Subject: Driverless floor scrubber-dryer for our stations

Hello,

We clean railway halls and concourses with our own machines, and our own workshop repairs them. We want a small driverless scrubber-dryer for daytime use among passengers, and would take 2,000 a year.

It should scrub at least 300 mm per pass, leave no unscrubbed stripe in the middle, and dry the floor in the same pass. It carries 11 kg of water, clean and dirty together. One charge must give 3.5 hours at an average draw of 272 W from a 25.6 V battery. It should travel at 1 m/s between jobs.

With everything that sticks out, it may be 650 mm wide, 700 mm long and 750 mm high, and 65 kg empty. It meets ramps of 1 in 12 and lift sills of 5 mm, and must stay put on a ramp with the power off. It must stop for people and for stairs, and its stop button must cut every drive. Staff choose the job on the machine.

Our docks are already installed. Two charging fingers stand on the dock's centre line, one above the other, 31 mm apart, with their middle 250 mm above the floor. A 10 mm water nozzle sits 175 mm up and 76 mm to the machine's left. Dirty water falls into a tray on the floor.

Cleaners carry no tools. They must be able to change brushes, take off the squeegee and swap the battery. The squeegee will catch on door frames and must survive that. Leaks must not reach the electrics.

You build cleaning machines, so you know the trade. We understand that this volume carries moulds but not stamping dies, and that assembly is by hand.

Regards,
Fleet engineering

# The design

## What the halls ask of it

I design for 70 kg full: an estimated 55 kg, 11 kg of water and a margin. A 1 in 12 ramp then pulls back with 70 × 9.81 / 12 = 57 N. I add 30 N for rolling and squeegee drag, so the drives must give about 87 N continuously.

A 65 mm castor that meets a 5 mm sill slowly needs √(32.5² − 27.5²) / 27.5 = 0.63 of its load. With a third of the weight on it, that is 144 N for a moment.

## Main choices

| Question | Chosen | Alternative | Why it loses |
|---|---|---|---|
| Scrubbing 300 mm | two 155 mm discs side by side | one 300 mm disc | it reaches 150 mm each way, but the front castor stands 125 mm ahead and the squeegee pivot 130 mm behind |
| Five wheels on uneven floor | each drive wheel rocks with a rear castor | all wheels fixed to the chassis | a sill under a castor unloads the tyres |
| Traction | direct-drive hub motors | geared wheel motors | gears add wear and repairs, and the torque suffices without them |
| Structure | steel frame, separate tanks and covers | tanks as the body | a cracked tank would mean stripping the machine |
| Heavy items | battery low, tanks above | tanks low | brush motors and wheel arches already fill the low space |

## Keeping the tyres loaded

The front castor and two rocking bogies give three support points. Each bogie pivots 59 mm behind the tyre's axle. Its castor touches down 82 mm behind the pivot when trailing, so the tyre takes 82 / 141 = 58% of the bogie's load. The 8° swing lets the tyre rise or fall 8 mm.

The bogie is a 6 mm steel channel. Its outer cheek runs forward to the motor through a neck 23 mm deep. With 200 N up on the tyre and 160 N sideways at the floor, the twist is 160 × 103 + 200 × 36 = 23.7 N m, or about 100 MPa of shear. With bending, that is about 180 MPa against a yield of 235 MPa. Fatigue at the neck's 6 mm inner corner has still to be worked out.

## Driving, and holding without power

Each 165 mm wheel has 5 N m rated and 12 N m peak. The pair gives 2 × 5 / 0.0825 = 121 N continuously and 291 N peak, against 87 N and 144 N. At 180 rpm it could do 1.55 m/s; the controller limits it to 1.2 m/s.

A 5 N m magnet brake in each hub closes when power fails. Together they hold 121 N against the ramp's 57 N. The axle is fixed and hollow, so the motor lead leaves through its bore.

## No stripe between the brushes

The brush axes are 166 mm apart and the flared tufts sweep 171 mm. They mesh by 5 mm and scrub 337 mm. Counter-rotation cancels most of the brushes' turning effect on the robot.

Deck weight and a spring press with about 98 N. At a friction of 0.4 and a mean radius of 70 mm, each brush needs 49 × 0.4 × 0.07 = 1.4 N m; its gearmotor is rated at 2.5 N m. Two parallel links keep the deck level, and a sliding eye on the 500 N actuator lets it float.

## Picking the water up, and surviving a door frame

The blades span about 525 mm, well beyond the brushes. The squeegee trails from a pivot that swings 15° each way, and a ball joint lets it roll with the floor. End wheels limit how far the lips fold.

Two studs with knurled nuts hold it in short slots that open to the rear. If it snags, it turns out of them and stays behind. A switch on the arm must then stop the robot and its water and call staff, or someone trips over the squeegee or slips on the wet track. Two things have to be worked out for it: its lead must pass the chassis in the notch that the swinging hose mostly fills, and every socket on the controller board is taken.

An 18 kPa fan draws air and water into the rear tank. A full-tank switch acts first, and a ball float protects the fan. Both tanks stand in a drip tray with its own hose down through the chassis, so water that leaks from a tank runs past the electrics.

## People and edges

A laser scanner looks out between bumper and shell. Two floor rangers see a drop 820 mm ahead of the front castor. From 1.2 m/s, with a 50 ms delay and 1.8 m/s², the stop takes 60 + 400 = 460 mm.

Near anything, the speed falls to 0.15 m/s. The bumper trips after 3 mm of its 20 mm, and that stop takes 14 mm. The stop button drops a contactor that feeds every motor, and the brakes close. Both lift actuators lock themselves.

## Pieces, materials and processes

Moulds pay at this volume and press tools don't, so sheet parts are laser-cut and bent.

| Pieces | Material | Process | What it asks of the shape |
|---|---|---|---|
| Chassis, uprights, shelf, brackets | S235 steel | laser, bend | square bends; clinch nuts in 2 mm sheet |
| Shell, skirts, bumper, wheel arches | ABS | injection moulding | draft; skirt and bumper ends lean 3° where the mould shuts |
| Band, lid frame | PC-ABS | injection moulding | slides for the band's side openings |
| Tanks | HDPE, 5 mm | rotational moulding, routing | large radii; openings cut afterwards |
| Deck, hub shells and covers | A380 aluminium | die casting | draft; bearing seats machined |
| Axles, pins | 303 stainless | turning | axle steps fall toward the outer end |
| Squeegee channel | 6063 aluminium | extrusion, rolled to a bow | constant section |
| Lips; tyres | natural rubber | die cutting; moulding | flat strips; tread mould opens in halves |

## Bought parts and leads

Motors, brakes, actuators, castors, fan, pumps, valves, battery, computer, sensors and the 10.1 inch touch screen are bought.

The lid's leads meet the frame's in one 44-way plug, with a loop that pays out as the lid opens. The suction hose stretches with the squeegee. Leads to the bogies need 15 mm of slack.

## Building and repairing it

The chassis takes the squeegee arm, hub motors and bogies, front castor and deck. Next come the battery tray, uprights, side panels, shelf and tanks. The front panel, skirts, shell, band and lid follow, then the battery, brushes, bumper and squeegee.

In service, with the deck raised, two knurled screws free the bumper, and each brush pulls off its magnets. Two knurled nuts free the squeegee, and the hose stays on the arm. Behind the side door, the parked drain hose is pulled aside; two plugs and a strap with two knurled screws then release the 9 kg battery.

## Check against the brief

| Target | Verdict |
|---|---|
| 650 × 700 × 750 mm | met: 585 wide, 584 long, 647 high; swung fully, the squeegee makes it about 618 long and reaches 323 to one side |
| 65 kg empty | to be tested: 55 kg estimated, perhaps 58 kg with every fitting |
| 300 mm, no stripe | met when new: 337 mm, 5 mm overlap; 5 / (2 × tan 25°) = 5.4 mm of wear ends the overlap, so the brushes must be changed before that, or their axes moved closer |
| Dry in the same pass | to be tested |
| 11 kg of water | met: the floats stop clean water at 9.4 litres and dirty at 7.3, so the tanks hold 9.4 + 7.3 = 16.7 kg together; one fill is 9.4 kg, and the dock must empty before it fills |
| 3.5 h at 272 W, 25.6 V | to be tested: 25.6 × 40 / 272 = 3.8 h when new; a pack that has lost 8% misses 3.5 h, so it must be larger, or you tell us when it may be replaced |
| 1 m/s | met: 1.2 m/s |
| 1 in 12 ramp, power-off hold | force met; grip on a wet ramp to be tested |
| 5 mm sills | to be tested: needs peak torque, and a grip of (144 + 30) / 266 N on the tyres, about 0.65, which is doubtful in the wet; if they slip, the castors need larger wheels |
| People, stairs | people missed, as the scanner drawn isn't safety-rated; both still to be tested, people also with the brakes alone stopping the robot down a ramp |
| Stop button cuts every drive | met while the one contactor opens; if it welds, the drives stay live, so a second in series must be added, with the relay checking both |
| Job chosen on the machine | met: touch screen |
| Dock | met: contacts 31 mm apart about a middle 250 mm up, port 175 mm up and 76 mm left; they lie about 44 mm inside the squeegee's rear, so we need the reach of your fingers and nozzle; water seal, and the floor tray's reach under the drain, to be tested |
| No tools for the three jobs | met; new squeegee lips still need a key |
| Snagging | missed, as nothing notices a lost squeegee; that it comes away unharmed is still to be tested |
| Leaks kept off the electrics | missed, and still to be tested: the tray doesn't catch leaks from the valves and hoses below it. The electrics down there need splash-proof housings, which may run hotter |
| 2,000 a year | met in the choice of processes; not costed |

Weak spots, all still open:

- The 272 W assumes the fan at 100 W. At its full 250 W the run falls to 1,024 / 422 = 2.4 h. The power that drying takes must be measured, and the battery sized for it.
- At the pump's full 0.4 l/min, clean water lasts 9.4 / 0.4 = 23 minutes, so the robot docks often. The dirty tank may fill first. Please tell us whether such short runs will do.
- The brushes stop 88 mm short of the bumper's side and 124 mm short of the squeegee's end, so wall edges stay unscrubbed; can your staff do them?
- Above about 0.17 m/s the bumper alone can't stop the robot in its travel. So the scanner must be a safety-rated one that drops the contactor itself. It is dearer, and at about 100 mm deep it outgrows the 77 mm of chassis ahead of the deck's link bracket, so the bumper may have to move forward.
- With the rear tank full, an estimated 72 N push at the lid lifts the front castor. A child can push that hard, so this is missed until two fixed feet just above the floor behind the rear castors catch the tilt; that they clear ramps and sills, and hold against a harder push, must be tested. Where they can hang has to be worked out: the turning castors and the swinging squeegee leave no room straight behind the castors, and feet further in may hit the dock's floor tray, whose height you must give us.

Still to be drawn into the model that follows, before release: stability, detecting people, the second contactor, the lost squeegee and wet electrics.

design.py (build123d, millimetres) builds the pieces and their assembly, and ends with product, the parts list, where each made piece names the folder of its shop programs. Its other words: bodies: what moves as one, the first standing still; joins: how the copies of a body hold; joints: a tree, each at 0 in the pose drawn; after: joints that move first; stops: copies that meet at the end of a range; loops: pins that close a linkage; followers: pushed along until they touch; rolls: how it runs on the floor; springs: their two ends; cables: drawn only; order: each copy with the way it comes from, and how far; show: about six seconds of the product at work; along: threaded on before the wire is fixed; bends: pressed aside as the other moves; carries: the load of its use; yearly: how many are made in a year; spec: the ratings, loads, sizes and flows of such a product; turn: leaves its place by turning; drives: what moves each axis; tools: tool points with their payload. Part 1 of 6:

FILE: design.py
"""Compact autonomous floor scrubber-dryer. It drives toward +y; its rear, with the squeegee, faces -y."""

import functools
import math

from build123d import *


# ---------------------------------------------------------------- sizes of the skin
# A row is a level rounded outline: (z, half width, rear y, front y, rear radius, front radius).
WALL = 3
SHELL_WALL = 3.5
ROOT_R = 1.5  # the inside corners between moulded walls
SHUT_OFF = 3  # degrees: the ends of skirts and bumper lean, as their moulds' halves shut along them
SHELL = [(138, 249, -250, 247, 92, 108), (540, 227, -225, 217, 82, 94)]
COLLAR = [(480, 222, -221.5, 208.4, 79, 88), (540, 220.5, -220, 207.4, 78, 87)]  # inside the band, which bears on its front
SHELL_FOOT, SHELL_TOP = SHELL[0][0], SHELL[1][0]
SHOULDER_AT, SHOULDER_FALL = (0, -225, 536), 6.3  # the white edge falls toward the front, degrees
STEP_Y, STEP_Z = 90, 202  # the shell ends higher over the scanner's slot
HOOD = [(138, 27, -281, -215, 9, 6), (186, 25.5, -278, -215, 9, 6), (208, 24, -243, -215, 9, 6)]
MOUTH, BAND_MOUTH = (191, -192, 165, 30, 30), (180, -182, 152, 30, 30)  # under the lid; the band overhangs the tanks, so that a spill runs down them into the drip tray
SCOOP_X, SCOOP_Y, SCOOP_Z = 205, (-125, -35), 546  # the finger recess under the lid's right edge
DOOR, DOOR_AT, DOOR_WALL, DOOR_SCREWS = (264, 190), (-14, 253), 2.5, 238  # on the right, with that side's vents, over the battery, the switch, the fuses, the shell's plugs and the drain hose
DOOR_OPENING, DOOR_CORNER = (-120, 93, 168, 338, 68, 60), (88, 78)  # rear, front, foot, top and corner: the lower front corner of each is cut back from the shell's step
KNURLED_SCREW = (5, 8, 20, 4)  # thread, length, head, its height
VENT, VENT_LEAN, VENT_PITCH, VENT_Y, VENT_Z, VENT_COUNT = (22, 6), 60, 21.5, 10, (179, 209), 6
OVAL, OVAL_X, OVAL_Z, SONAR_D = (52, 28), 138, 436, 16
RANGER_X, RANGER_DIP, RANGER_TOE = 100, 32, 20  # two floor rangers look ahead and down, each turned outward so that its spot lies beyond its tyre's track
BEACON_D, BEZEL_DEPTH = 8, 9
CONTACT, CONTACT_Z, CONTACT_PITCH, CONTACT_STUDS = (90, 9, 2), 250, 31, 60
INSULATOR = (116, 70, 2)
STUD, STUD_HOLE, LUG = (4, 20), 8, (0.8, 16)  # the studs pass the shell without touching it; a ring terminal's thickness and reach
PORT_X, PORT_Z, PORT_D, PORT_THREAD = -76, 175, 30, 16
PORT_TAIL, PORT_TAP, PORT_SOCKET, PORT_RELIEF = -16, (10, 1, 9), (10, 10), (1.1, 3)  # its inner end is tapped M10x1 for a push-in fitting
BAND = [(480, 226.7, -225.7, 211.5, 83, 91), (566, 223, -223, 210, 81, 90)]
BAND_TOP = BAND[1][0]
LIGHT, LIGHT_Z = (336, 12), 552
LIGHT_GATE = (160, -216.5, 3.5)  # x, y and diameter of the pip that the diffuser is gated on, behind it and beyond the last LED
LED_BOARD, LED_Y, LED_Z, LED_SCREWS = (324, 18, 1.6), -204, 554, (-130, 0, 130)  # side-emitting LEDs along its rear edge face the diffuser
LOOM_HOLE, LID_SOCKET_AT = (60, 26, (-156, 170)), (-153, 170)  # the lid's loom is plugged in here, with the lid open
TOP = [(566.5, 226, -226, 210, 84, 90), (580, 225.5, -225.5, 209, 83.5, 89.5), (610, 196, -198, 154, 66, 66)]
TOP_ROOM = [(560, 223.2, -223.2, 207.4, 81, 87), (578.5, 222.5, -222.5, 205, 80.5, 86), (606.5, 195, -197, 153.5, 65, 65)]
ROOF, TOP_ROOM_R = TOP_ROOM[2][0], 5
INSET, INSET_Z, INSET_T = (185, -187, 141, 58, 58), 609, 2
SCREEN, SCREEN_Y = (280, 156), -22
SCREEN_BODY = (240, 144, 13)  # a 10.1 inch module behind the cover glass
STOP_AT, STOP_HOLE = (0, 104), 22
BUTTONS, BUTTON_HOLE = [(88, -132), (120, -132)], 16
WINDOW, WINDOW_Z = (52, 27), 591
PANE = 2
CAMERA_AT, CAMERA_SCREWS = (0, -192, 597), 44
POD_BASE = [(582, 46, 180, 248, 18, 18), (594, 54, 178, 266, 26, 26)]
POD = [(594, 54, 178, 266, 26, 26), (630, 53, 179, 265, 25, 25), (636, 49, 183, 261, 21, 21)]
POD_WALL = 2.5
POD_SEAT = [(582, 55, 177, 290, 24, 6), (614, 56.5, 175.5, 290, 25, 6)]
POD_FEET, POD_POSTS, POD_JOINT = [(-24, 191), (24, 191)], [(-36, 222), (36, 222)], 618
DOME_AT, DOME_D = (0, 238), 38
POD_PANES = {"front": (58, 18, 610), "rear": (24, 13, 619)}  # width, height, z
DEPTH_CAMERA, DEPTH_AT, DEPTH_SCREWS = (42, 16, 20), (0, 251, 620), 50
HINGE_X, HINGE_AXIS, HINGE_SCREWS, HINGE_T, HINGE_PLATE_T = 110, (8, 3), 22, 3, 4
HINGE_SCREW_Z, HINGE_LEAF_Y, FLAP_SPACER = (-13, -39), (188, 154), 20  # two rows on each leaf take the lid's moment as a couple
LID_FEET = [(-130, -207), (130, -207)]
SKIRT = [(20, 251.5, -259, 250, 97, 112), (126, 249.6, -257, 248, 96, 111), (138, 247.5, -250, 246, 92, 108)]
SKIRT_ROOM = [(10, 248.7, -256.2, 247, 94, 109), (125, 246.6, -254, 245, 93, 108), (135, 244.8, -248, 243, 90, 106)]
SKIRT_ARCH, SKIRT_END, SKIRT_GAP, SKIRT_LEDGE = 101, -134, 66, (229, -226, 300, 75, 20)
SKIRT_RELIEF = (95, 125, 7)  # next to the hose the arch rises, over the nuts of a raised squeegee that rolls: to which x, its run-out, its height
SKIRT_SCREWS, SKIRT_NOTCH = [(236, 72), (236, -128), (90, -235)], (241.2, -110, 60)  # the ledge is notched for the wheel arch
BUMPER = [(20, 256.5, -100, 290, 20, 177), (165, 254, -100, 287.5, 20, 175), (175, 248, -100, 281.5, 20, 169)]  # its front leads the pod by more than its whole travel
BUMPER_ROOM = [(10, 253.7, -97, 287.2, 17, 174), (164, 251, -97, 284.5, 17, 172), (172, 246.2, -97, 279.7, 17, 167.5)]
BUMPER_END, BUMPER_TRAVEL = [(97, 148), (116, 164)], 20  # y and z of the step in its ends, which slide back over the skirts
BUMPER_POST_X, BUMPER_SLOTS = 68, {125: 10.4, 226: 16}  # widths by y: the rear pair guides and stops; the front pair lets a knock on a corner turn the slide
BUMPER_SCREW_AT, BUMPER_SEAT_Y = (60, 90), 288.4  # two knurled screws free the bumper, and so the brushes
BUMPER_SPRING_X, BUMPER_SPRING_Y = 91, (213, 140)  # hooked to the chassis and to the slide
BARRIER_AT, VANE = (100, 232), (6, 132, 144)  # the vane's tooth stands in the beam, and leaves it after 3 of the travel; its length, foot and root
UPRIGHT_X, UPRIGHT_Y, UPRIGHT, UPRIGHT_SCREW_X = 190, (-140, 118), (24, 36), 204
CHASSIS_Z, CHASSIS_T = 119, 5
DECK_LEVEL = CHASSIS_Z + CHASSIS_T
CLEAR = {3: 3.4, 4: 4.5, 5: 5.5, 6: 6.6, 8: 9, 10: 11}  # clearance holes
CLINCH = {4: (5.4, 7.9), 5: (6.4, 8.7)}  # self-clinching nuts: hole, body
PILOT = {2.9: 2.2, 4.2: 3.2}  # for thread-forming screws

# ---------------------------------------------------------------- sizes of the running gear
AXLE_Y, TYRE_D, TYRE_SPAN, HUB_X = -25, 165, (6, 60), 174  # the tyre's span counts outward from HUB_X: track 414
AXLE_Z = TYRE_D / 2
AXLE_STEPS = [(16, -4, 0), (48, 0, 7), (20, 7, 13), (17.01, 13, 20), (15.96, 20, 52), (12.01, 52, 58)]  # pilot, flange, seal, 6903, stator and brake, 6901
STATOR_SPAN, STATOR_WEB = (20, 38), (29, 33)
BRAKE_R, BRAKE_FIELD, BRAKE_GAP, BRAKE_SHIM = (19, 42), (42, 53), 0.2, (16, 22, 0.5)  # the shim is chosen on assembly, to give the gap
BRAKE_SPRING, BRAKE_SEAT, BRAKE_SCREW_R, BRAKE_BOSS = (25, 39, 0.4), 56, 32, 8  # the spring's radii and thickness; it lies on three turned bosses
AXLE_BORE, AXLE_BORE_END, AXLE_FLAT, AXLE_WINDOW, AXLE_CIRCLE = 8, 28, 6.5, (7, 21, 30), 36
HUB_R, HUB_BORE, HUB_FACE, HUB_SEAT, HUB_FLOOR, HUB_SCREW_R, HUB_SCREWS = 63.4, 114, 12, 40, 57, 60.2, 6
HUB_DRAFT, HUB_RIB = 0.85, (2.4, 1.5)
HUB_SPIGOT, HUB_THREAD = HUB_BORE - 0.04, (8, 11)  # the threads' depth, and the drill's
COVER_FACE, SEAL_D, INNER_BEARING, OUTER_BEARING = 8.5, 28, (17, 30, 7), (12, 24, 6)
COVER_SEAT, SHELL_SEAT = INNER_BEARING[1] - 0.01, OUTER_BEARING[1] - 0.01  # M7
# Each drive wheel shares a bogie with the castor behind it. With the front castor that makes three points, so that the tyres keep their load on ramps and sills.
# The body's rear edge of support is the line of the two pivots: with the recovery tank full it takes 36 N m to lift the front castor, which is 72 N at the lid or 3.6 m/s2.
BOGIE_AT, BOGIE_SWING, BOGIE_X, BOGIE_Y, BOGIE_HORN = (-84, 95), 8, (122, HUB_X), (-168, -64, 0), 6  # y: its rear, its web's front, its front
BOGIE_CROWN, BOGIE_NECK = (18, CHASSIS_Z - 3), (6, 10)  # the half length and height of the cheeks' crown; the radii under the neck, at the web and at the motor's plate
BOGIE_MID = sum(BOGIE_X) / 2
BOGIE_BLOCK, BOGIE_THREAD, WHEEL_BRACKET_T, WHEEL_BOLT_PITCH = (38, 25, 85), (6, 13), 6, 24  # the block's width, depth and foot
WHEEL_WELL, ARCH_R, ARCH_Z, ARCH_WALL, ARCH_SCREWS = (177, 237, 82), 90, AXLE_Z + 3, 2.5, 180  # the tyre rises 8.3 with its bogie
FRONT_CASTOR, FRONT_CASTOR_HOLES = (0, AXLE_Y + 195), (58, 44)
REAR_CASTORS, CASTOR_STEM = [(-BOGIE_MID, -150), (BOGIE_MID, -150)], (10, 20)
CASTORS = {"front": (65, 24, 21, CHASSIS_Z), "rear": (50, 18, 16, 72)}  # wheel, its width, trail, height

# ---------------------------------------------------------------- sizes of the brush deck
BRUSH_D, BRUSHES = 155, [(-83, AXLE_Y + 70), (83, AXLE_Y + 70)]
TUFT, TUFT_LENGTH, TUFT_ROWS = 7, 20, [(55, 24, 0), (63.5, 30, 12), (72, 30, 25)]  # radius, count and flare: the outer rows sweep 171 and mesh, so that the two tracks overlap by 5
DECK_R, DECK_Z, DECK_FLOOR, DECK_PAD, DECK_RIM, DECK_BRIDGE = 84.5, 46, 50, 52, 59, 84
MOTOR_D, MOTOR_LENGTH, MOTOR_PILOT, MOTOR_CIRCLE, SHAFT_D, KEY = 57, 128, 32, 45, 12, 4
BRUSH_HUB, BRUSH_HUB_Z, BRUSH_PIN_R = (24, 60), (24, 30, 38, 44), 22  # boss and flange; their levels
DRIVE_PIN, MAGNET, KEYWAY = (5, 12), (10, 3), 7.8
NOZZLES = [(-121, 69), (121, 69)]
SPLASH_TURN, SPLASH_SCREWS, SPLASH_SCREW_Z, SPLASH_R, SPLASH_T, SPLASH_Z, SPLASH_STRAP = (140, 40), (-80, -27, 27, 80), 54, 84.35, 2, 4, (1, 10)
LINK_Y, LINK_Z, LINK_HALF, LINK_T, LINK_HEIGHT, LINK_WEB = (55, 155), (136, 180), 44.5, 3, 20, (80, 126, 19)
POST_HALF, DECK_POST_Z, DECK_POST_WIDTH, DECK_POST_SCREWS = 40, 53, 36, (44, 20)
LINK_BRACKET_Y, LINK_BRACKET_SCREWS, SCREW_RELIEF = (140, 168), (36, 16), 7
LIFT_Y, DECK_STROKE, DECK_FLOAT = 99, (-6, 18), 14  # at work the rod is fully out, and the deck floats from 11 below to 14 above the level floor
DECK_SPRING = dict(wire=2.5, outer=28, active_coils=7, free_length=83, fitted_length=53, ends="closed")  # with the deck's weight, 98 N on the brushes
PIN_D, PIN_HOLE, PIN_END, PIN_PLAY, GROOVE = 8, 8.3, 2.5, 0.8, (6, 0.75)  # grooves for DIN 6799 clips
ROD_D, ROD_LENGTH, ROD_EYE = 20, 116, 9

# ---------------------------------------------------------------- sizes of the squeegee
BOW_Y, BOW_R, BOW_ANGLE = 564, (816, 850), 18  # centre, inner and outer radius, half angle
CARRIER_Z, CARRIER_TOP, CARRIER_WALL = (20, 38), 6, 5
BLADE_T, STRAP, BLADE_SCREW_Z, BLADE_SCREWS = 3, (1.5, 19, 35), 27, (-16, -9.6, -3.2, 3.2, 9.6, 16)
STRAP_BREAK = 0.25  # the blades' and skirts' straps are handled at each change of rubber, so their edges are broken
BLADE_NOTCHES, BLADE_NOTCH = (-14, -10, -6, -2, 2, 6, 10, 14), (6, 5)  # let water into the channel
STUD_X, LOCATOR_X, STUB = 76, 101.5, (25, 21, 34)
TAIL_HALF, TAIL_SLOT, STUB_LEAN = 110, (8, 30), 25  # the slots' depth behind the studs and their flare; the stub leans forward, so that the hose clears the skirts
SUPPORT_X, SUPPORT_Y, SUPPORT_WIDTH, SUPPORT_SCREW_X, SUPPORT_WHEEL = (212, 271), -235.5, 26, (222, 246), (45, 15)
BLADE_FOLD = 3  # drawn as the blades touch; the springs fold their lips by this much, until the support wheels carry
SUPPORT_Z = SUPPORT_WHEEL[0] / 2 + BLADE_FOLD
CUFF, CUFF_BORES = (34, 20, 8), (23.6, 29.2)  # the suction hose's cuff: outside, its length on the spigot and on the hose; its bore on each
PLUG_T, PLUG_Z, PLUG_RELIEF = 10, BLADE_FOLD + 1, 8  # the plugs stay off the floor, and leave the front lip room to fold
SWING_AT, SWING, PITCH_AT = (0, BRUSHES[0][1] - 130), 15, (-107, 84)
YOKE, YOKE_Y, PIVOT_POST = (50, 30, 12), (-121, -73), (25, 11.95, 32.3)
YOKE_BORE, BUSH_PRESS = 14, 0.06
BALL_JOINT, BALL_SEAT, BALL_RELIEF, ROLL, YAW = (13, 8, 16, 5), 15.98, 15, 8.2, 2  # GE 8 C: its ball and its ring, each across and wide; the pin meets the relief's edge at the end of the roll, and the arm's flanges the yoke at the end of the yaw
YOKE_BUSH, PIVOT_THREADS = (12.02, YOKE_BORE + BUSH_PRESS, 12, 20, 1), {"top": (8, 14, 17), "foot": (6, 13, 16)}
ARM_T, ARM_HALF, ARM_Y, ARM_FLANGE, ARM_HOOK = 3, 28.5, (-235, -95), 62, (-185, 55)
ROCKER_AT, ROCKER_EYE, ROLLER_AT, ROLLER_D, ROCKER_WEB = (-128, 74), (-190, 72), (-195, 30), 16, (-207, -160, 95)
ROCKER_HALF = round(ARM_HALF / math.cos(math.radians(SWING)) + (SWING_AT[1] - ROCKER_WEB[0]) * math.tan(math.radians(SWING)), 1)  # its cheeks end the swing
ROLLER = (PIN_D + 0.3, ROLLER_D, 2 * ROCKER_HALF - 1)
HANGER_HALF, HANGER_WIDTH, HANGER_HOOK, HANGER_SCREWS = 69, 30, (-121, 36), 90
SQUEEGEE_LIFT_X, CLEVIS_Z, SQUEEGEE_STROKE = 77, 322, (-4, 16)  # at work the rod is fully out, and the roller is clear of the arm
ANCHOR_EYE, SQUEEGEE_SPRING = 5, dict(wire=1.6, outer=14.5, active_coils=18, free_length=49, fitted_length=67, ends="hooks")  # with the squeegee's weight, 31 N on the lips
BUMPER_SPRING = dict(wire=1, outer=8, active_coils=40, free_length=50, fitted_length=65, ends="hooks")  # the pair gives 23 N where the bumper trips

# ---------------------------------------------------------------- sizes of the frame and what it carries
SHEET = 2
CHASSIS = (243, -243, 245, 88, 143)
DECK_WELL, LINK_WELL, HOSE_NOTCH = (135, 14, 84), (49, 138), (116, 45)
UPRIGHT_TOP, UPRIGHT_HOLES, FRONT_PANEL_SCREWS = SHELL_TOP - WALL, (212, 304, 328, 522, 470, 498), (205, (150, 325))  # for a panel, the shelf, a tank bracket and the loom bracket
SHELF_Z, SHELF_Y, SHELF_FLANGE_Y, SHELF_DROP, SHELF_LIP = 345, (-212, 165), (-165, 133), 27, 18
PANEL_TOP, UNIT_EAR = SHELF_Z - SHELF_DROP, 10  # the shelf stands on the panels' top edges
# The side panels: side, rear edge, front edge, foot. The battery slides out between the two on the right.
PANELS = {"Driver panel": (-1, -158, 133, 200), "Socket panel": (1, -158, -95.5, 180), "Power panel": (1, 13.5, 133, 127)}
SWITCH_KNOB, NOSES = 22, {"Fuse box": (22, 80), "Shell socket": (14, 40)}  # these reach through their panels, behind the door
FUSES, FUSE_PITCH = 7, 8
COUPLING_AT, COUPLING_THREAD = (-108.5, 196), 16
HAND_DRAIN, HAND_DRAIN_TURN, HAND_DRAIN_NOTCH = (219, 304), 20, (-121, -80, 291)  # x and z of the parked hose
TAP, TAP_CLIP_Y = (24, 20, 85), 60
MAT_T, FAN_SEAL = 4, (22, 44, 6)  # the connector's end squeezes the foam seal from 6 to 4
GASKET_T, GASKET_WIDTH, GASKET_SET = 6, 6, 4  # closed-cell foam, squeezed to 4 by about 190 N
TRAY = [(SHELF_Z + MAT_T, 188, -207, 161.5, 22, 22), (375, 189, -208, 162.5, 23, 23)]
TRAY_WALL, TRAY_RIBS, TRAY_HORN_X, TRAY_DRAIN, TRAY_SPIGOT = 2.5, (-100, -70, -40, 10, 40, 70), 150, (-80, -194), (12, 8, 22)
TANK, TANK_R, TANK_EDGE, TANK_WALL, TANK_MOUTH = (370, 170, 200), 30, 12, 5, (280, 120, 25)  # 10.5 litres to the brim; the wall bears the fan's sealed 18 kPa
TANK_Z = TRAY[0][0] + 9
SUMP, TANK_BRACKET = (62, 6), (20, 162)  # the sump's diameter and depth; the bracket's width, and the x of its screw in the tank
TANK_FOOT, TANK_FEET = (30, 50), (308, 74)  # in the three corners without the sump, and as deep, so that the tank stands level on a bench
COVER_SCREWS, COVER_RIM, COVER_DEPTH, COVER_EAR, WELL_NUT = 316, 6, 14, 15, (10, 14, 13, 1.6)  # the cover's bosses stop on the nuts' flanges
COVER_ROOT_R, COVER_GRIP = 1.2, (264, 3)
TANK_Y = {"recovery": -102, "clean": 72}
PORTS = {"recovery": {"air": (-105, -140, 30), "inlet": (0, -140, 30), "level": (50, -140, 10), "drain": (105, -140, 30)},
         "clean": {"refill": (-105, 110, 20), "level": (-65, 110, 10), "outlet": (115, 110, 20)}}  # x, y, thread
SUMPS, NUT_ROOM = {"recovery": PORTS["recovery"]["drain"][:2], "clean": PORTS["clean"]["outlet"][:2]}, {30: 54, 20: 36, 10: 24}
PIPE, PIPE_LENGTH, PIPE_HEAD = (25, 1.5), 163, 16
CONNECTOR_THREAD, FULL = {"air": 31, "inlet": 32, "drain": 16, "hose": 23}, {"recovery": 130, "clean": 168}  # the upper floats trip at 7.3 and 9.4 litres
BREATHER_AT, BREATHER_D = (161, -38), 12
FAN_D, FAN_TOP, FAN_LUGS, FAN_EXHAUST = 86, 328, (52, (30, 150, 270)), (56, 240)
DOSING_AT, DOSING_SCREWS, DRAIN_SCREWS = (115, 48), 64, 56
# The battery stands on posts, above the wheel arch, and slides out through the service door on its two runners.
BATTERY, BATTERY_Y, BATTERY_RUNNER, BATTERY_POST, BATTERY_POSTS = (330, 106, 152), -41, (12, 4), 50, (220, 58)
BATTERY_X, BATTERY_Z = UPRIGHT_X - BATTERY[0] / 2, DECK_LEVEL + BATTERY_POST + SHEET
BATTERY_TOP, BATTERY_TRAY_END, BATTERY_HOOK = BATTERY_Z + BATTERY[2], 172, (60, 22)  # a hook at each end holds it down: width and reach
BATTERY_PAD, BATTERY_PAD_SET = (56, 40, 6), 4  # closed-cell foam, which presses it against its strap with about 90 N
BATTERY_STRAP, BATTERY_STRAP_Z = (148, 130), (306, 317, 326, 335)  # its length and its screws' pitch; its middle's foot, its ends' foot, the screws, its ends' top
BATTERY_SOCKETS = {"power": (-30, 221, 12), "data": (-70, 195, 6)}  # y, z and reach, on its right end
LOOM_BRACKET, LOOM_SEAT = (106, 159, 181), (-120, 532)  # y: its rear, its seat's rear, its front; the seat's end and height
LID_SOCKET, LID_SOCKET_SCREWS, LID_PLUG = (36, 16, 39), 50, (22, 14)  # the socket stands through the shell and the band; the plug's depth and height
PANEL_Y = UPRIGHT_Y[1] + UPRIGHT[1] / 2 + SHEET  # the front panel's outer face
BAY, BAY_Z, BAY_DEPTH, BAY_WALL, BAY_SCREWS = (352, 112), 271, 62, 2.5, (366, 80)
CABLE_SLOTS, CABLE_SLOT = [(-14, BAY_Z), (159, BAY_Z)], (80, 20)
COMPUTER, COMPUTER_AT, COMPUTER_SCREWS = (110, 72, 40), (-96, 262), (122, 50)
BOARD, BOARD_AT, BOARD_SCREWS, STANDOFF = (140, 96, 1.6), (72, BAY_Z), (130, 86), 8
# Units on the side panels: panel, y, z, width, height, depth. Each has an ear above and below. The speaker is on its panel's outer face.
UNITS = {"Shell socket": ("Socket panel", -108.5, 252, 26, 44, 20), "Main switch": ("Power panel", 37, 258, 42, 44, 34), "Fuse box": ("Power panel", 75, 252, 30, 90, 36),
         "Contactor": ("Power panel", 95.5, 168, 42, 44, 48), "Dock diode": ("Power panel", 46, 188, 30, 30, 16),
         "Wheel driver": ("Driver panel", -89, 258, 128, 78, 31), "Brush driver": ("Driver panel", 9, 258, 62, 78, 28), "Safety relay": ("Driver panel", 53.5, 258, 23, 76, 50),
         "Converter": ("Driver panel", 95, 258, 56, 70, 28), "Speaker": ("Driver panel", -14, 258, 40, 80, 16)}
SCANNER, SCANNER_AT, SCANNER_SCREWS = (50, 52, 23), (0, 203), (36, (0, 215))
CLIFFS, CLIFF_SCREWS = {"front": (160, 200, 0), "rear": (208, -180, 90), "side": (232, 115, 90)}, 34  # x, y and turn of each pair; the side ones lead the tyres' outer edges
BARRIER, BARRIER_SLOT, BARRIER_SCREWS = (18, 8, 17), (10, 6), 26
SLIDE_T, SLIDE_X, SLIDE_Y, SLIDE_FLANGE, SLIDE_LEG = 3, (50, 100), (112, 236), (78, 80), (22, 32)  # its arms, and the notch for the castor; the flange's half width and lower edge; the leg backs the bumper's lower edge
BUMPER_POST, BUMPER_WASHER = (24, 14, 10, 3.3), (CLEAR[6], 22, 2)  # the post's shoulder and its length; the spigot and its length
CHASSIS_GLANDS, GLAND_HOLE = [(-BOGIE_MID, AXLE_Y), (BOGIE_MID, AXLE_Y)], 16
LID_LOOP = (-93, 66, 586)  # the outermost lead of the lid's service loop: the x of its way back, its rear y, its height
BEND = 3.2  # a cable's bend radius, in diameters
BAY_OPENING = (196, 26, (12, 35))
COMPUTER_PORTS = {"top": [(-78 + 10 * k, 165) for k in range(4)], "bottom": [(-48, 166)], "side": [(151, 250 + 12 * k) for k in range(3)]}
# The controller board's sockets: x, z, JST series, pins. Those of one series and pin count have one pin-out, so a swapped lead does no harm.
SOCKETS = {"supply": (13, 243, "VH", 3), "safety relay": (12, 256, "PH", 4), "fan": (12, 267, "ZH", 3), "deck actuator": (12, 281, "XH", 5), "clean level": (12, 295, "ZH", 3), "computer": (22, 274, "ZH", 3),
           "CAN": (132, 240, "ZH", 4), "drain pump": (132, 250, "XH", 2), "squeegee actuator": (132, 262.5, "XH", 5), "water valve": (132, 275, "XH", 2), "drain valve": (132, 284, "XH", 2),
           "dosing pump": (132, 293, "XH", 2), "recovery level": (132, 302.5, "ZH", 3),
           "left cliff": (28, 231, "PH", 3), "left barrier": (38, 231, "PH", 3), "left side cliff": (48, 231, "PH", 3), "left rear cliff": (58, 231, "PH", 3), "right rear cliff": (68, 231, "PH", 3),
           "right side cliff": (78, 231, "PH", 3), "right barrier": (88, 231, "PH", 3), "right cliff": (98, 231, "PH", 3), "dock sense": (107, 231, "PH", 2), "converter": (12, 304, "PH", 2),
           "power button": (28, 311, "PH", 2), "reset button": (37, 311, "PH", 2), "light strip": (47, 311, "XH", 2), "shell": (72, 311, "PH", 9), "fill valve": (104, 311, "XH", 2)}

# ---------------------------------------------------------------- sketches and places
CUT, KEEP = Mode.SUBTRACT, Mode.INTERSECT
UP, DOWN, FRONT, BACK, RIGHT, LEFT = (0, 0, 1), (0, 0, -1), (0, 1, 0), (0, -1, 0), (1, 0, 0), (-1, 0, 0)
SIDES = (-1, 1)


def at_x(x):
    """Sketch plane (y, z); it extrudes toward +x."""
    return Plane.YZ.offset(x)


def at_y(y):
    """Sketch plane (x, z); it extrudes toward -y."""
    return Plane.XZ.offset(-y)


def at_z(z):
    return Plane.XY.offset(z)


def facing(point, way=UP):
    """A place whose z points that way."""
    return Plane(point, x_dir=FRONT if abs(way[0]) > 0.99 else (Vector(RIGHT) - Vector(way).normalized() * Vector(way).normalized().X), z_dir=way).location


def polar(radius, degrees, centre=(0, 0)):
    return (centre[0] + radius * math.cos(math.radians(degrees)), centre[1] + radius * math.sin(math.radians(degrees)))


def ring_of(radius, count, start=0):
    return [polar(radius, start + 360 * k / count) for k in range(count)]


def both(points):
    """The points and their mirror images across x = 0."""
    return [(side * p[0], *p[1:]) for side in SIDES for p in points]


def pair(pitch, centre=(0, 0)):
    return [(centre[0] + side * pitch / 2, centre[1]) for side in SIDES]


def grid(dx, dy, centre=(0, 0)):
    return [(centre[0] + i * dx / 2, centre[1] + j * dy / 2) for i in SIDES for j in SIDES]


def outline(points):
    """A closed polygon; a third number rounds that corner."""
    if sum(a[0] * b[1] - a[1] * b[0] for a, b in zip(points, points[1:] + points[:1])) < 0:
        points = points[::-1]
    corners = []
    for before, here, after in zip(points[-1:] + points[:-1], points, points[1:] + points[:1]):
        p = Vector(*here[:2])
        if len(here) < 3 or not here[2]:
            corners.append((p, None, p))
            continue
        u, v = (Vector(*before[:2]) - p).normalized(), (Vector(*after[:2]) - p).normalized()
        half = math.acos(u.dot(v)) / 2
        reach = here[2] / math.tan(half)
        corners.append((p + u * reach, p + (u + v).normalized() * (here[2] / math.sin(half) - here[2]), p + v * reach))
    edges = []
    for (a, mid, b), (c, _, _) in zip(corners, corners[1:] + corners[:1]):
        if mid is not None:
            edges.append(Edge.make_three_point_arc(a, mid, b))
        if (c - b).length > 1e-6:
            edges.append(Edge.make_line(b, c))
    return Face(Wire(edges))


def plate(u0, u1, v0, v1, radius=0):
    return outline([(u0, v0, radius), (u1, v0, radius), (u1, v1, radius), (u0, v1, radius)])


def pad(width, height, radius=0, centre=(0, 0)):
    return plate(centre[0] - width / 2, centre[0] + width / 2, centre[1] - height / 2, centre[1] + height / 2, radius)


def slot(length, width, centre=(0, 0), angle=0):
    return Pos(*centre) * Rot(0, 0, angle) * pad(length, width, width / 2)


def discs(d, places=((0, 0),)):
    return Sketch([Pos(*p[:2]) * Face(Wire.make_circle(d / 2)) for p in places])


def hexagon(across):
    return outline(ring_of(across / math.sqrt(3), 6))


def sector(inner, outer, start, end, centre=(0, 0)):
    """Part of a ring, between two angles."""
    arcs = [[Vector(*polar(r, a, centre)) for a in (start, (start + end) / 2, end)] for r in (outer, inner)]
    return Face(Wire([Edge.make_three_point_arc(*arcs[0]), Edge.make_line(arcs[0][2], arcs[1][2]), Edge.make_three_point_arc(*arcs[1][::-1]), Edge.make_line(arcs[1][0], arcs[0][0])]))


def bend_radius(t):
    return t if t < 3 else 1.25 * t


def folded(points, t):
    """Section of a sheet that is bent square. The points run along one face; the metal lies to their left."""
    ways = [(Vector(*b) - Vector(*a)).normalized() for a, b in zip(points, points[1:])]
    near, far, r = [], [], bend_radius(t)
    for p, u, v in zip(points, ways[:1] + ways, ways + ways[-1:]):
        turn = round(u.cross(v).Z)
        way = u + v if turn else u
        near.append((*p, {1: r + t, -1: r, 0: 0}[turn]))
        far.append((p[0] - way.Y * t, p[1] + way.X * t, {1: r, -1: r + t, 0: 0}[turn]))
    return outline(near + far[::-1])


def turned(points):
    """Half section (radius, z) for revolving about z."""
    return Plane.XZ * outline(points)


def rim(half, rear, front, r_rear, r_front, inset=0):
    half, rear, front, r_rear, r_front = half - inset, rear + inset, front - inset, r_rear - inset, r_front - inset
    return outline([(-half, rear, r_rear), (half, rear, r_rear), (half, front, r_front), (-half, front, r_front)])


def row_at(rows, z):
    a, b = next(((a, b) for a, b in zip(rows, rows[1:]) if z <= b[0]), rows[-2:])
    return tuple(u + (v - u) * (z - a[0]) / (b[0] - a[0]) for u, v in zip(a, b))


def hull(rows, inset=0, low=None, high=None):
    """A ruled loft through the rows, drawn in by inset and run on to low and high. Its sides are true planes."""
    rows = [rows[0] if low is None else row_at(rows, low), *rows[1:-1], rows[-1] if high is None else row_at(rows, high)]
    levels = []
    for z, half, rear, front, r_rear, r_front in rows:
        corners = [(half - r_rear, rear + r_rear, r_rear, 270), (half - r_front, front - r_front, r_front, 0), (r_front - half, front - r_front, r_front, 90), (r_rear - half, rear + r_rear, r_rear, 180)]
        levels.append([Edge.make_circle(r - inset, Plane((x, y, z)), a, a + 90) for x, y, r, a in corners])
    faces = [Face(Wire([e for a, b in zip(arcs, arcs[1:] + arcs[:1]) for e in (a, Edge.make_line(a @ 1, b @ 0))])) for arcs in (levels[0], levels[-1])]
    for under, over in zip(levels, levels[1:]):
        for k in range(4):
            faces.append(Face.make_surface_from_curves(under[k], over[k]))
            faces.append(Face(Wire.make_polygon([under[k - 1] @ 1, under[k] @ 0, over[k] @ 0, over[k - 1] @ 1])))
    return Solid(Shell(faces))


def level_edges(shape, low, high=None):
    """The edges that lie level, at that height or between the two."""
    return shape.edges().filter_by_position(Axis.Z, low - 0.01, (high or low) + 0.01).filter_by(lambda e: e.bounding_box().size.Z < 0.01)


def level_face(shape, z):
    return shape.faces().filter_by(Plane.XY).filter_by_position(Axis.Z, z - 0.01, z + 0.01)[0]


def blended(body, radius, low, high=None):
    with BuildPart() as part:
        add(body)
        fillet(level_edges(part, low, high), radius)
    return part.part


def creases(shape, low):
    """The edges from that height up at which two faces meet at an angle."""
    normals = {}
    for face in shape.faces():
        for edge in face.edges().filter_by(lambda e: e.bounding_box().min.Z > low - 0.01):
            normals.setdefault(edge, []).append(face.normal_at(edge @ 0.5))
    return [edge for edge, ways in normals.items() if ways[0].get_angle(ways[-1]) > 10]


def wall_place(rows, end, x, z):
    """A place on the rear (2) or front (3) wall of a body, with z pointing outward."""
    y, rise = row_at(rows, z)[end], row_at(rows, z + 0.1)[end] - row_at(rows, z)[end]
    out = -1 if end == 2 else 1
    return Plane((x, y, z), x_dir=(-out, 0, 0), z_dir=(0, out * 0.1, -out * rise)).location


def shoulder(lift=0):
    return Plane(SHOULDER_AT, x_dir=RIGHT, z_dir=(0, math.tan(math.radians(SHOULDER_FALL)), 1)).offset(lift)


def cores(places, z0, z1, d):
    """Moulded holes from their mouth at z0: d across at half their depth, with draft."""
    lean = abs(z1 - z0) / 200
    return [Pos(*p[:2]) * Solid.make_cone(d / 2 + lean, d / 2 - lean, abs(z1 - z0), Plane((0, 0, z0), z_dir=UP if z1 > z0 else DOWN)) for p in places]


def studs(places, z0, z1, d):
    """Round bosses that are d across at z0 and widen toward their root at z1, for draft."""
    grown = d / 2 + abs(z1 - z0) / 55
    return [Pos(*p[:2]) * Solid.make_cone(d / 2, grown, abs(z1 - z0), Plane((0, 0, z0), z_dir=UP if z1 > z0 else DOWN)) for p in places]


# ---------------------------------------------------------------- the skin
TOP_SCREWS = both([(UPRIGHT_SCREW_X, y) for y in UPRIGHT_Y])
CONTACT_HOLES = grid(CONTACT_STUDS, CONTACT_PITCH, (0, CONTACT_Z))
HINGE_HOLES = [p for z in HINGE_SCREW_Z for x in (-HINGE_X, HINGE_X) for p in pair(HINGE_SCREWS, (x, BAND_TOP + z))]
LEAF_HOLES = [p for y in HINGE_LEAF_Y for x in (-HINGE_X, HINGE_X) for p in pair(HINGE_SCREWS, (x, y))]
HINGE_PLACES = [Pos(x, BAND[1][3], BAND_TOP) * Rot(math.degrees(math.atan((BAND[0][3] - BAND[1][3]) / (BAND[1][0] - BAND[0][0]))), 0, 0) for x in (-HINGE_X, HINGE_X)]
LID_AXIS = (HINGE_PLACES[0] * Pos(HINGE_X, *HINGE_AXIS)).position
LEAF_TOP = LID_AXIS.Z + 5.5
DOOR_PLACE = Plane((row_at(SHELL, DOOR_AT[1])[1], *DOOR_AT), x_dir=FRONT, z_dir=(SHELL_TOP - SHELL_FOOT, 0, SHELL[0][1] - SHELL[1][1])).location
DOOR_NUTS = [DOOR_PLACE * Pos(*p) for p in pair(DOOR_SCREWS)]
BUMPER_SCREWS = both([BUMPER_SCREW_AT])


def shoulder_face(shape):
    return shape.faces().filter_by(shoulder()).sort_by(SortBy.AREA)[-1]


def shell_room(depth):
    """What lies deeper than depth under the shell's outer faces."""
    with BuildPart() as room:
        add(hull(SHELL, depth, low=SHELL_FOOT - 5))
        split(bisect_by=shoulder(-depth), keep=Keep.BOTTOM)
        fillet(room.faces().sort_by(Axis.Z)[-1].edges(), 1)
        top = SHELL_TOP - min(depth, WALL)
        add(blended(hull(COLLAR, min(depth, WALL), high=top), 1.2, top))
        add(blended(hull([(z - depth * k / 2, *rest) for k, (z, *rest) in enumerate(HOOD)], depth * 0.8, low=SHELL_FOOT - 5), ROOT_R, HOOD[2][0] - depth))
    return room.part


def shell_step():
    return at_x(-400) * outline([(STEP_Y - 3, SHELL_FOOT - 20), (STEP_Y, STEP_Z, 12), (400, STEP_Z), (400, SHELL_FOOT - 20)])


def ovals(x):
    return Sketch([slot(OVAL[0] + 0.15, OVAL[1] + 0.15, (side * x, OVAL_Z)) for side in SIDES])


def rear_openings():
    return Sketch([*ovals(OVAL_X).faces(), *discs(BEACON_D + 0.06, [(0, OVAL_Z)]).faces(), *discs(STUD_HOLE, CONTACT_HOLES).faces(), *discs(PORT_THREAD + 0.8, [(PORT_X, PORT_Z)]).faces()])


def cut_back(u0, u1, v0, v1, du, dv, radius):
    """A rounded plate without its corner at (u1, v0)."""
    return outline([(*p, radius) for p in ((u0, v0), (u1 - du, v0), (u1, v0 + dv), (u1, v1), (u0, v1))])


def door_opening():
    return cut_back(*DOOR_OPENING, 10)


def vents():
    return Sketch([slot(*VENT, (VENT_Y - k * VENT_PITCH, z), 180 - VENT_LEAN) for k in range(VENT_COUNT) for z in VENT_Z])


def shell_moulding():
    with BuildPart() as shell:
        add(hull(SHELL, high=SHELL_TOP + 5))
        split(bisect_by=shoulder(), keep=Keep.BOTTOM)
        fillet(shell.faces().sort_by(Axis.Z)[-1].edges(), 2.5)
        add(hull(COLLAR))
        fillet(shoulder_face(shell).inner_wires()[0].edges(), ROOT_R)
        add(hull(HOOD))
        add(shell_room(SHELL_WALL), mode=CUT)
        extrude(shell_step(), 800, mode=CUT)
        extrude(at_z(SHELL_TOP - 10) * rim(*MOUTH), 20, mode=CUT)
        extrude(at_z(SHELL_TOP - 4) * discs(CLEAR[5], TOP_SCREWS), 10, mode=CUT)
        extrude(at_z(SHELL_TOP - 4) * slot(*LOOM_HOLE), 10, mode=CUT)
        extrude(at_y(-215) * rear_openings(), 60, mode=CUT)
        extrude(at_y(220) * discs(CLEAR[4], HINGE_HOLES[4:]), 20, mode=CUT)
        extrude(at_x(-260) * vents(), 30, mode=CUT)
        extrude(at_y(240) * ovals(RANGER_X), 30, mode=CUT)
        extrude(at_x(230) * door_opening(), 30, mode=CUT)
    return shell.part


@functools.cache
def make_shell():
    with BuildPart() as shell:
        add(shell_moulding())
        for place in DOOR_NUTS:
            extrude(place * discs(WELL_NUT[0]), 2 * SHELL_WALL, both=True, mode=CUT)
    return shell.part


def door_body(inset, height):
    u, v = DOOR[0] / 2 - inset, DOOR[1] / 2 - inset
    with BuildPart() as body:
        extrude(cut_back(-u, u, -v, v, *[side - 0.6 * inset for side in DOOR_CORNER], 14 - inset), height, taper=3)
        fillet(body.faces().sort_by(Axis.Z)[-1].edges(), 1 if inset else 2)
    return body.part


@functools.cache
def make_service_door():
    """Its rim lies on the shell, and its hollow takes the flanges of the two nuts."""
    with BuildPart() as door:
        add(door_body(0, WELL_NUT[3] + DOOR_WALL))
        add(door_body(DOOR_WALL, WELL_NUT[3]), mode=CUT)
        extrude(discs(CLEAR[5], pair(DOOR_SCREWS)) + Pos(-Vector(DOOR_AT)) * vents(), WELL_NUT[3] + DOOR_WALL, mode=CUT)
    return door.part


def light_slot():
    return slot(LIGHT[0] + 0.1, LIGHT[1] + 0.1, (0, LIGHT_Z))


def scoop(grown=0):
    """The finger recess, grown into its wall."""
    with BuildPart() as room:
        extrude(at_z(SCOOP_Z - grown) * plate(SCOOP_X - grown, 260, SCOOP_Y[0] - grown, SCOOP_Y[1] + grown, 10 + grown), 30, taper=-2)
        fillet(level_edges(room, SCOOP_Z - grown), 3 + grown)
    return room.part


def band_room():
    with BuildPart() as room:
        add(hull(BAND, WALL, low=BAND[0][0] - 5, high=BAND_TOP - WALL))
        add(scoop(WALL), mode=CUT)
        fillet(creases(room.part, SCOOP_Z - WALL), ROOT_R)
    return room.part


@functools.cache
def make_band():
    with BuildPart() as band:
        add(hull(BAND))
        add(band_room(), mode=CUT)
        split(bisect_by=shoulder(0.3), keep=Keep.TOP)
        fillet(shoulder_face(band).inner_wires()[0].edges(), ROOT_R)  # leads it onto the shell's collar, and clears the collar's root
        add(studs(TOP_SCREWS, SHELL_TOP, BAND_TOP - 1, 10))
        add(studs([(x, LED_Y) for x in LED_SCREWS], LED_Z, BAND_TOP - 1, 6))
        add(scoop(), mode=CUT)
        extrude(at_z(SHELL_TOP) * rim(*BAND_MOUTH), 40, mode=CUT)
        extrude(at_z(SHELL_TOP) * slot(*LOOM_HOLE), 40, mode=CUT)
        add(cores(TOP_SCREWS, SHELL_TOP, BAND_TOP, CLEAR[5] + 0.3), mode=CUT)
        add(cores([(x, LED_Y) for x in LED_SCREWS], LED_Z, LED_Z + 9.5, PILOT[2.9]), mode=CUT)
        extrude(at_y(-211) * light_slot(), 20, mode=CUT)
        extrude(at_y(220) * discs(CLEAR[4], HINGE_HOLES), 16, mode=CUT)
    return band.part


@functools.cache
def make_diffuser():
    with BuildPart() as diffuser:
        add(hull(BAND, -0.4))
        add(hull(BAND, WALL - 0.6, low=BAND[0][0] - 5, high=BAND_TOP + 5), mode=CUT)
        extrude(at_y(-200) * slot(*LIGHT, (0, LIGHT_Z)), 40, mode=KEEP)
        extrude(at_y(LIGHT_GATE[1]) * discs(LIGHT_GATE[2], [(LIGHT_GATE[0], LIGHT_Z)]), 3.8, taper=-3)
    return diffuser.part


def top_room(grown=0):
    """The hollow of the top frame; grown reaches that far into its walls."""
    with BuildPart() as room:
        add(blended(hull([(z + grown * k / 2, *rest) for k, (z, *rest) in enumerate(TOP_ROOM)], -grown), TOP_ROOM_R + grown, TOP_ROOM[1][0], ROOF + grown))
        add(blended(hull([(z - WALL + grown, *rest) for z, *rest in POD_SEAT], grown - WALL), ROOT_R + WALL - grown, POD_SEAT[0][0] - WALL + grown), mode=CUT)
        if not grown:
            fillet(creases(room.part, TOP[0][0]), ROOT_R)
    return room.part


def hinge_notches():
    return Sketch([outline([(x - 11.5, TOP[0][0] - 5), (x + 11.5, TOP[0][0] - 5), (x + 11, LEAF_TOP - 3), (x - 11, LEAF_TOP - 3)]) for x in (-HINGE_X, HINGE_X)])


def lid_holes(play=0.3):
    return Sketch([*discs(STOP_HOLE + play, [STOP_AT]).faces(), *discs(BUTTON_HOLE + play, BUTTONS).faces()])


@functools.cache
def make_top_frame():
    camera = pair(CAMERA_SCREWS, CAMERA_AT)
    with BuildPart() as frame:
        add(hull(TOP))
        fillet(level_edges(frame, TOP[1][0]), 8)
        fillet(frame.faces().sort_by(Axis.Z)[-1].edges(), 8)
        add(blended(hull(POD_SEAT), ROOT_R, POD_SEAT[0][0]), mode=CUT)
        add(top_room(), mode=CUT)
        with BuildPart() as bosses:
            add(studs(LEAF_HOLES[:4], LEAF_TOP, ROOF, 8) + studs(LEAF_HOLES[4:], LEAF_TOP + FLAP_SPACER, ROOF + 1, 8.4))
            add(studs(LID_FEET, BAND_TOP + 3, ROOF, 7) + studs(camera, CAMERA_AT[2], ROOF + 1, 6))
            add(top_room(1), mode=KEEP)
        add(cores(LEAF_HOLES[:4], LEAF_TOP, LEAF_TOP + 12, PILOT[4.2]) + cores(LEAF_HOLES[4:], LEAF_TOP + FLAP_SPACER, ROOF - 1, PILOT[4.2]), mode=CUT)
        add(cores(LID_FEET, BAND_TOP + 3, BAND_TOP + 27, 3.5) + cores(camera, CAMERA_AT[2], CAMERA_AT[2] + 9, PILOT[2.9]), mode=CUT)
        extrude(at_z(INSET_Z) * rim(*INSET, -0.3), 5, mode=CUT)
        extrude(at_z(ROOF - 1) * pad(SCREEN_BODY[0] + 2, SCREEN_BODY[1] + 2, 4, (0, SCREEN_Y)), 10, mode=CUT)
        extrude(at_z(ROOF - 1) * lid_holes(), 10, mode=CUT)
        extrude(at_z(POD_SEAT[0][0] - 5) * discs(CLEAR[3], POD_FEET), 10, mode=CUT)
        extrude(at_z(POD_SEAT[0][0] - 5) * slot(26, 14, (0, POD_FEET[0][1])), 10, mode=CUT)
        loft([at_z(z) * pad(WINDOW[0] - 12 + grow, 11 + grow, 3, (0, row_at(TOP, WINDOW_Z)[2] + 1)) for z, grow in ((575, 0), (605, 1.2))], mode=CUT)
        extrude(at_y(220) * hinge_notches(), 16, mode=CUT)
    return frame.part


@functools.cache
def make_inset():
    with BuildPart() as inset:
        extrude(rim(*INSET), INSET_T)
        extrude(pad(SCREEN[0] + 2, SCREEN[1] + 2, 4, (0, SCREEN_Y)), INSET_T, mode=CUT)
        extrude(lid_holes(), INSET_T, mode=CUT)
    return inset.part


@functools.cache
def make_pane(width, height):
    with BuildPart() as pane:
        extrude(pad(width, height, 4), PANE)
    return pane.part


def make_rear_window():
    return make_pane(*WINDOW)


def make_pod_front_window():
    return make_pane(*POD_PANES["front"][:2])


def make_pod_rear_window():
    return make_pane(*POD_PANES["rear"][:2])


@functools.cache
def make_pod_base():
    floor = POD_BASE[0][0]
    with BuildPart() as base:
        add(hull(POD_BASE))
        add(blended(hull([(floor + POD_WALL, 45, 183, 247, 16, 16), (POD[0][0], 51, 180.5, 262, 23, 23)]), ROOT_R, floor + POD_WALL), mode=CUT)
        add(studs(POD_FEET, floor + 11, floor + 1, 6) + studs(POD_POSTS, POD_JOINT, floor + 1, 11))
        add(studs(POD_POSTS, POD_JOINT - 2, floor - 1, 7), mode=CUT)
        add(cores(POD_FEET, floor, floor + 9, PILOT[2.9]), mode=CUT)
        extrude(at_z(POD_JOINT - 3) * discs(CLEAR[3], POD_POSTS), 4, mode=CUT)
        extrude(at_z(floor) * slot(26, 14, (0, POD_FEET[0][1])), 4, mode=CUT)
    return base.part

def pod_pane_place(name):
    end, out = (3, 1) if name == "front" else (2, -1)
    z = POD_PANES[name][2]
    return facing((0, round(row_at(POD, z)[end] - out * 1.1, 1), z), (0, out, 0))


def pod_pane_seat(name, reach=5):
    """The recess for a pane, and the opening behind it."""
    (width, height, _), plane = POD_PANES[name], Plane(pod_pane_place(name))
    with BuildPart() as seat:
        extrude(plane * pad(width + 1, height + 1, 4.5), reach)
        extrude(plane * pad(width - 5, height - 5, 2), -3)
    return seat.part


@functools.cache
def make_pod_cover():
    top, camera = POD[2][0], pair(DEPTH_SCREWS, DEPTH_AT)
    with BuildPart() as cover:
        add(hull(POD))
        fillet(level_edges(cover, POD[1][0], top), 4)
        add(blended(hull([POD[0], (POD[1][0] - 1, *POD[1][1:]), (top - POD_WALL, 50, 182, 262, 22, 22)], POD_WALL, low=POD[0][0] - 2), ROOT_R, POD[1][0] - 1, top), mode=CUT)
        add(studs(POD_POSTS, POD_JOINT, top - 1, 6) + studs(camera, DEPTH_AT[2], top - 1, 6))
        add(cores(POD_POSTS, POD_JOINT, top - 3, PILOT[2.9]) + cores(camera, DEPTH_AT[2], top - 3, PILOT[2.9]), mode=CUT)
        extrude(at_z(top - 4) * discs(DOME_D - 20, [DOME_AT]), 5, mode=CUT)
        add([pod_pane_seat(name) for name in POD_PANES], mode=CUT)
    return cover.part


def leaning(point, z, way=1):
    """The point at that height on a shut-off edge through the given one."""
    return (point[0] + way * (z - point[1]) * math.tan(math.radians(SHUT_OFF)), z)


def skirt_cuts():
    """The arch over the squeegee and the two drafted ends of the right skirt."""
    near, far, rise = SKIRT_RELIEF
    with BuildPart() as cuts:
        extrude(at_y(-200) * outline([(0, 0), (far, 0), (far, SKIRT_ARCH), (near, SKIRT_ARCH + rise, 30), (0, SKIRT_ARCH + rise)]), 200)
        extrude(at_x(-400) * outline([(SKIRT_END + 5, 0), (SKIRT_END - 22, SKIRT_ARCH, 20), (-400, SKIRT_ARCH), (-400, 0)]), 800)
        extrude(at_x(-400) * outline([*[leaning((STEP_Y - 2, SHELL_FOOT), z) for z in (0, 160)], (400, 160), (400, 0)]), 800)
        extrude(at_y(400) * outline([*[leaning((SKIRT_GAP, SHELL_FOOT), z, -1) for z in (0, 160)], (-400, 160), (-400, 0)]), 800)
    return cuts.part


@functools.cache
def make_skirt_right():
    foot = SHELL[0][1:]
    with BuildPart() as skirt:
        add(hull(SKIRT))
        add(blended(hull(SKIRT_ROOM), 1.5, SKIRT_ROOM[2][0]), mode=CUT)
        extrude(at_z(SHELL_FOOT) * (rim(*foot, SHELL_WALL + 0.6) - rim(*foot, SHELL_WALL + 2.6)), 3)  # locates the shell
        extrude(at_z(SHELL_FOOT - 5) * rim(*SKIRT_LEDGE), 10, mode=CUT)
        extrude(at_z(SHELL_FOOT - 5) * plate(0, *SKIRT_NOTCH, 4), 10, mode=CUT)
        add(studs(SKIRT_SCREWS, DECK_LEVEL, SHELL_FOOT - 1, 9))
        add(cores(SKIRT_SCREWS, DECK_LEVEL, SHELL_FOOT, CLEAR[4] + 0.2), mode=CUT)
        add(skirt_cuts(), mode=CUT)
    return skirt.part


@functools.cache
def make_skirt_left():
    with BuildPart() as skirt:
        add(make_skirt_right())
        mirror(about=Plane.YZ, mode=Mode.REPLACE)
    return skirt.part


def bumper_end():
    (low, high), top = BUMPER_END, BUMPER[2][0] + 15
    return at_x(-400) * outline([leaning(low, 0), low, high, leaning(high, top), (-400, top), (-400, 0)])


def bumper_screw_seats():
    """The two holes, and the flats that the knurled screws bear on."""
    with BuildPart() as seats:
        extrude(at_y(BUMPER_SEAT_Y) * discs(KNURLED_SCREW[2] + 2, BUMPER_SCREWS), -40)
        extrude(at_y(BUMPER_SEAT_Y) * discs(CLEAR[5], BUMPER_SCREWS), 2 * WALL)
    return seats.part


@functools.cache
def make_bumper():
    under, (vane_x, beam), (tooth, foot, root) = BUMPER_ROOM[2][0], BARRIER_AT, VANE
    notch = [(222, 60), (222, 162, 8), (58, 162, 6), (58, 204, 6), (29, 204, 4), (29, 251, 6)]
    with BuildPart() as bumper:
        add(blended(hull(BUMPER), 6, BUMPER[1][0], BUMPER[2][0]))
        add(blended(hull(BUMPER_ROOM), 3, BUMPER_ROOM[1][0], under), mode=CUT)
        with BuildPart() as vanes:
            for x in (-vane_x, vane_x):
                for low, front in ((foot, beam + tooth / 2), (root, BUMPER[0][3])):
                    extrude(at_z(low) * plate(x - 0.6, x + 0.6, beam - tooth / 2, front), under + 1 - low, taper=-0.6)
            add(hull(BUMPER_ROOM, -1, high=under + 1), mode=KEEP)
        extrude(at_z(under - 1) * outline(notch + both(notch[::-1])[:len(notch)]), 6, mode=CUT)
        extrude(bumper_end(), 800, mode=CUT)
        add(bumper_screw_seats(), mode=CUT)
    return bumper.part


@functools.cache
def make_sensor_bezel():
    with BuildPart() as bezel:
        extrude(slot(OVAL[0] - 0.1, OVAL[1] - 0.1), -BEZEL_DEPTH, taper=-0.6)
        fillet(bezel.faces().sort_by(Axis.Z)[-1].edges(), 1)
        extrude(at_z(-2.5) * slot(OVAL[0] - 5, OVAL[1] - 5), -7, taper=-1, mode=CUT)
        fillet(level_edges(bezel, -2.5), 1)
        extrude(discs(SONAR_D + 0.1), -3, mode=CUT)
    return bezel.part


@functools.cache
def make_insulator():
    with BuildPart() as insulator:
        extrude(pad(*INSULATOR[:2], 10), INSULATOR[2])
        extrude(discs(CLEAR[STUD[0]], grid(CONTACT_STUDS, CONTACT_PITCH)), INSULATOR[2], mode=CUT)
    return insulator.part


@functools.cache
def make_contact():
    with BuildPart() as contact:
        extrude(slot(*CONTACT[:2]), CONTACT[2])
        extrude(discs(STUD[0], pair(CONTACT_STUDS)), CONTACT[2], mode=CUT)
    return contact.part


@functools.cache
def make_ring_terminal():
    t, reach = LUG
    with BuildPart() as terminal:
        extrude(discs(8.5) + plate(0, reach - 6, -2.5, 2.5) - discs(4.3), t)
        extrude(at_x(reach - 8) * discs(5.4, [(0, 2.6)]), 8)
    return terminal.part


# ---------------------------------------------------------------- hub motors, bogies and castors
WHEELS = [facing((side * HUB_X, AXLE_Y, AXLE_Z), (side, 0, 0)) for side in SIDES]
AXLE_HOLES = ring_of(AXLE_CIRCLE / 2, 4, 45)
HUB_HOLES = ring_of(HUB_SCREW_R, HUB_SCREWS)
BRAKE_HOLES, BRAKE_RIVETS, BRAKE_BACK = ring_of(BRAKE_SCREW_R, 3), ring_of(BRAKE_SCREW_R, 3, 60), BRAKE_SEAT - BRAKE_SPRING[2]


def axle_profile():
    """(radius, z) along the axle's outside, with its lead-ins."""
    points = []
    for (d, z0, z1), (after, *_) in zip(AXLE_STEPS, AXLE_STEPS[1:] + [(0,)]):
        r = d / 2
        points += [(r - 0.5, z0), (r, z0 + 0.5)] if z0 <= 0 else [(r, z0)]
        points += [(r, z1)] if z0 < 0 else [(r, z1 - 0.5), (r - 0.5, z1)] if d - after > 2 else [(r, z1 - 0.5)]
    return points


@functools.cache
def make_wheel_axle():
    start, end, width, z0, z1 = AXLE_STEPS[0][1], AXLE_STEPS[-1][2], *AXLE_WINDOW
    with BuildPart() as axle:
        revolve(turned([(AXLE_BORE / 2, start), *axle_profile(), (0, end), (0, AXLE_BORE_END + 1.5), (AXLE_BORE / 2, AXLE_BORE_END)]), Axis.Z)
        extrude(at_z(AXLE_STEPS[4][1]) * plate(AXLE_FLAT, 12, -10, 10), AXLE_STEPS[4][2] - AXLE_STEPS[4][1], mode=CUT)
        extrude(at_x(0) * slot(z1 - z0, width, (0, (z0 + z1) / 2), 90), 12, mode=CUT)  # the lead's way out to the stator
        extrude(discs(6, AXLE_HOLES), AXLE_STEPS[1][2], mode=CUT)  # four M6 on a 36 circle, the hub motor's standard face
    return axle.part


def hub_shell_body(stock=0):
    """The shell, with that much machining stock on its face, on the brake's bosses and in its two bores."""
    top, seat, bore, lean = TYRE_SPAN[1], SHELL_SEAT / 2, HUB_BORE / 2, 0.4 * bool(stock)
    low, high = AXLE_STEPS[5][1:]
    with BuildPart() as shell:
        revolve(turned([(HUB_R + stock / 57, HUB_FACE - stock), (HUB_R - HUB_DRAFT, top, 2), (17, top, 2), (15, top + 2, 2), (0, top + 2), (0, high + 1), (seat - 3, high + 1), (seat - 2.5 + stock / 2, high - stock),
                        (seat - stock - lean / 2, high - stock), *([(seat - stock, low)] if stock else [(seat, low + 0.5), (seat + 0.5, low)]), (seat + 3.5, low), (seat + 4, HUB_FLOOR, 1), (bore - 1.6, HUB_FLOOR, 1), (bore - 1.1, HUB_SEAT),
                        *([(bore - 0.4, HUB_FACE - stock)] if stock else [(bore, HUB_SEAT), (bore, HUB_FACE + 0.5), (bore + 0.5, HUB_FACE)])]), Axis.Z)
        for k in range(HUB_SCREWS):
            extrude(at_z(top) * Rot(0, 0, 360 * k / HUB_SCREWS) * plate(seat + 2, bore - 3, -HUB_RIB[0] / 2, HUB_RIB[0] / 2), HUB_RIB[1])
        extrude(at_z(top + HUB_RIB[1]) * discs(BRAKE_BOSS, BRAKE_HOLES), BRAKE_SEAT - stock - top - HUB_RIB[1])
    return shell.part


@functools.cache
def make_hub_shell():
    with BuildPart() as shell:
        add(hub_shell_body())
        extrude(at_z(HUB_FACE) * discs(3, HUB_HOLES), HUB_THREAD[0], mode=CUT)
        extrude(at_z(HUB_FACE) * discs(2.5, HUB_HOLES), HUB_THREAD[1] - 0.5, mode=CUT)
        extrude(at_z(BRAKE_SEAT) * discs(3, BRAKE_HOLES), TYRE_SPAN[1] + HUB_RIB[1] - BRAKE_SEAT, mode=CUT)  # the screws' thread lock seals them
    return shell.part
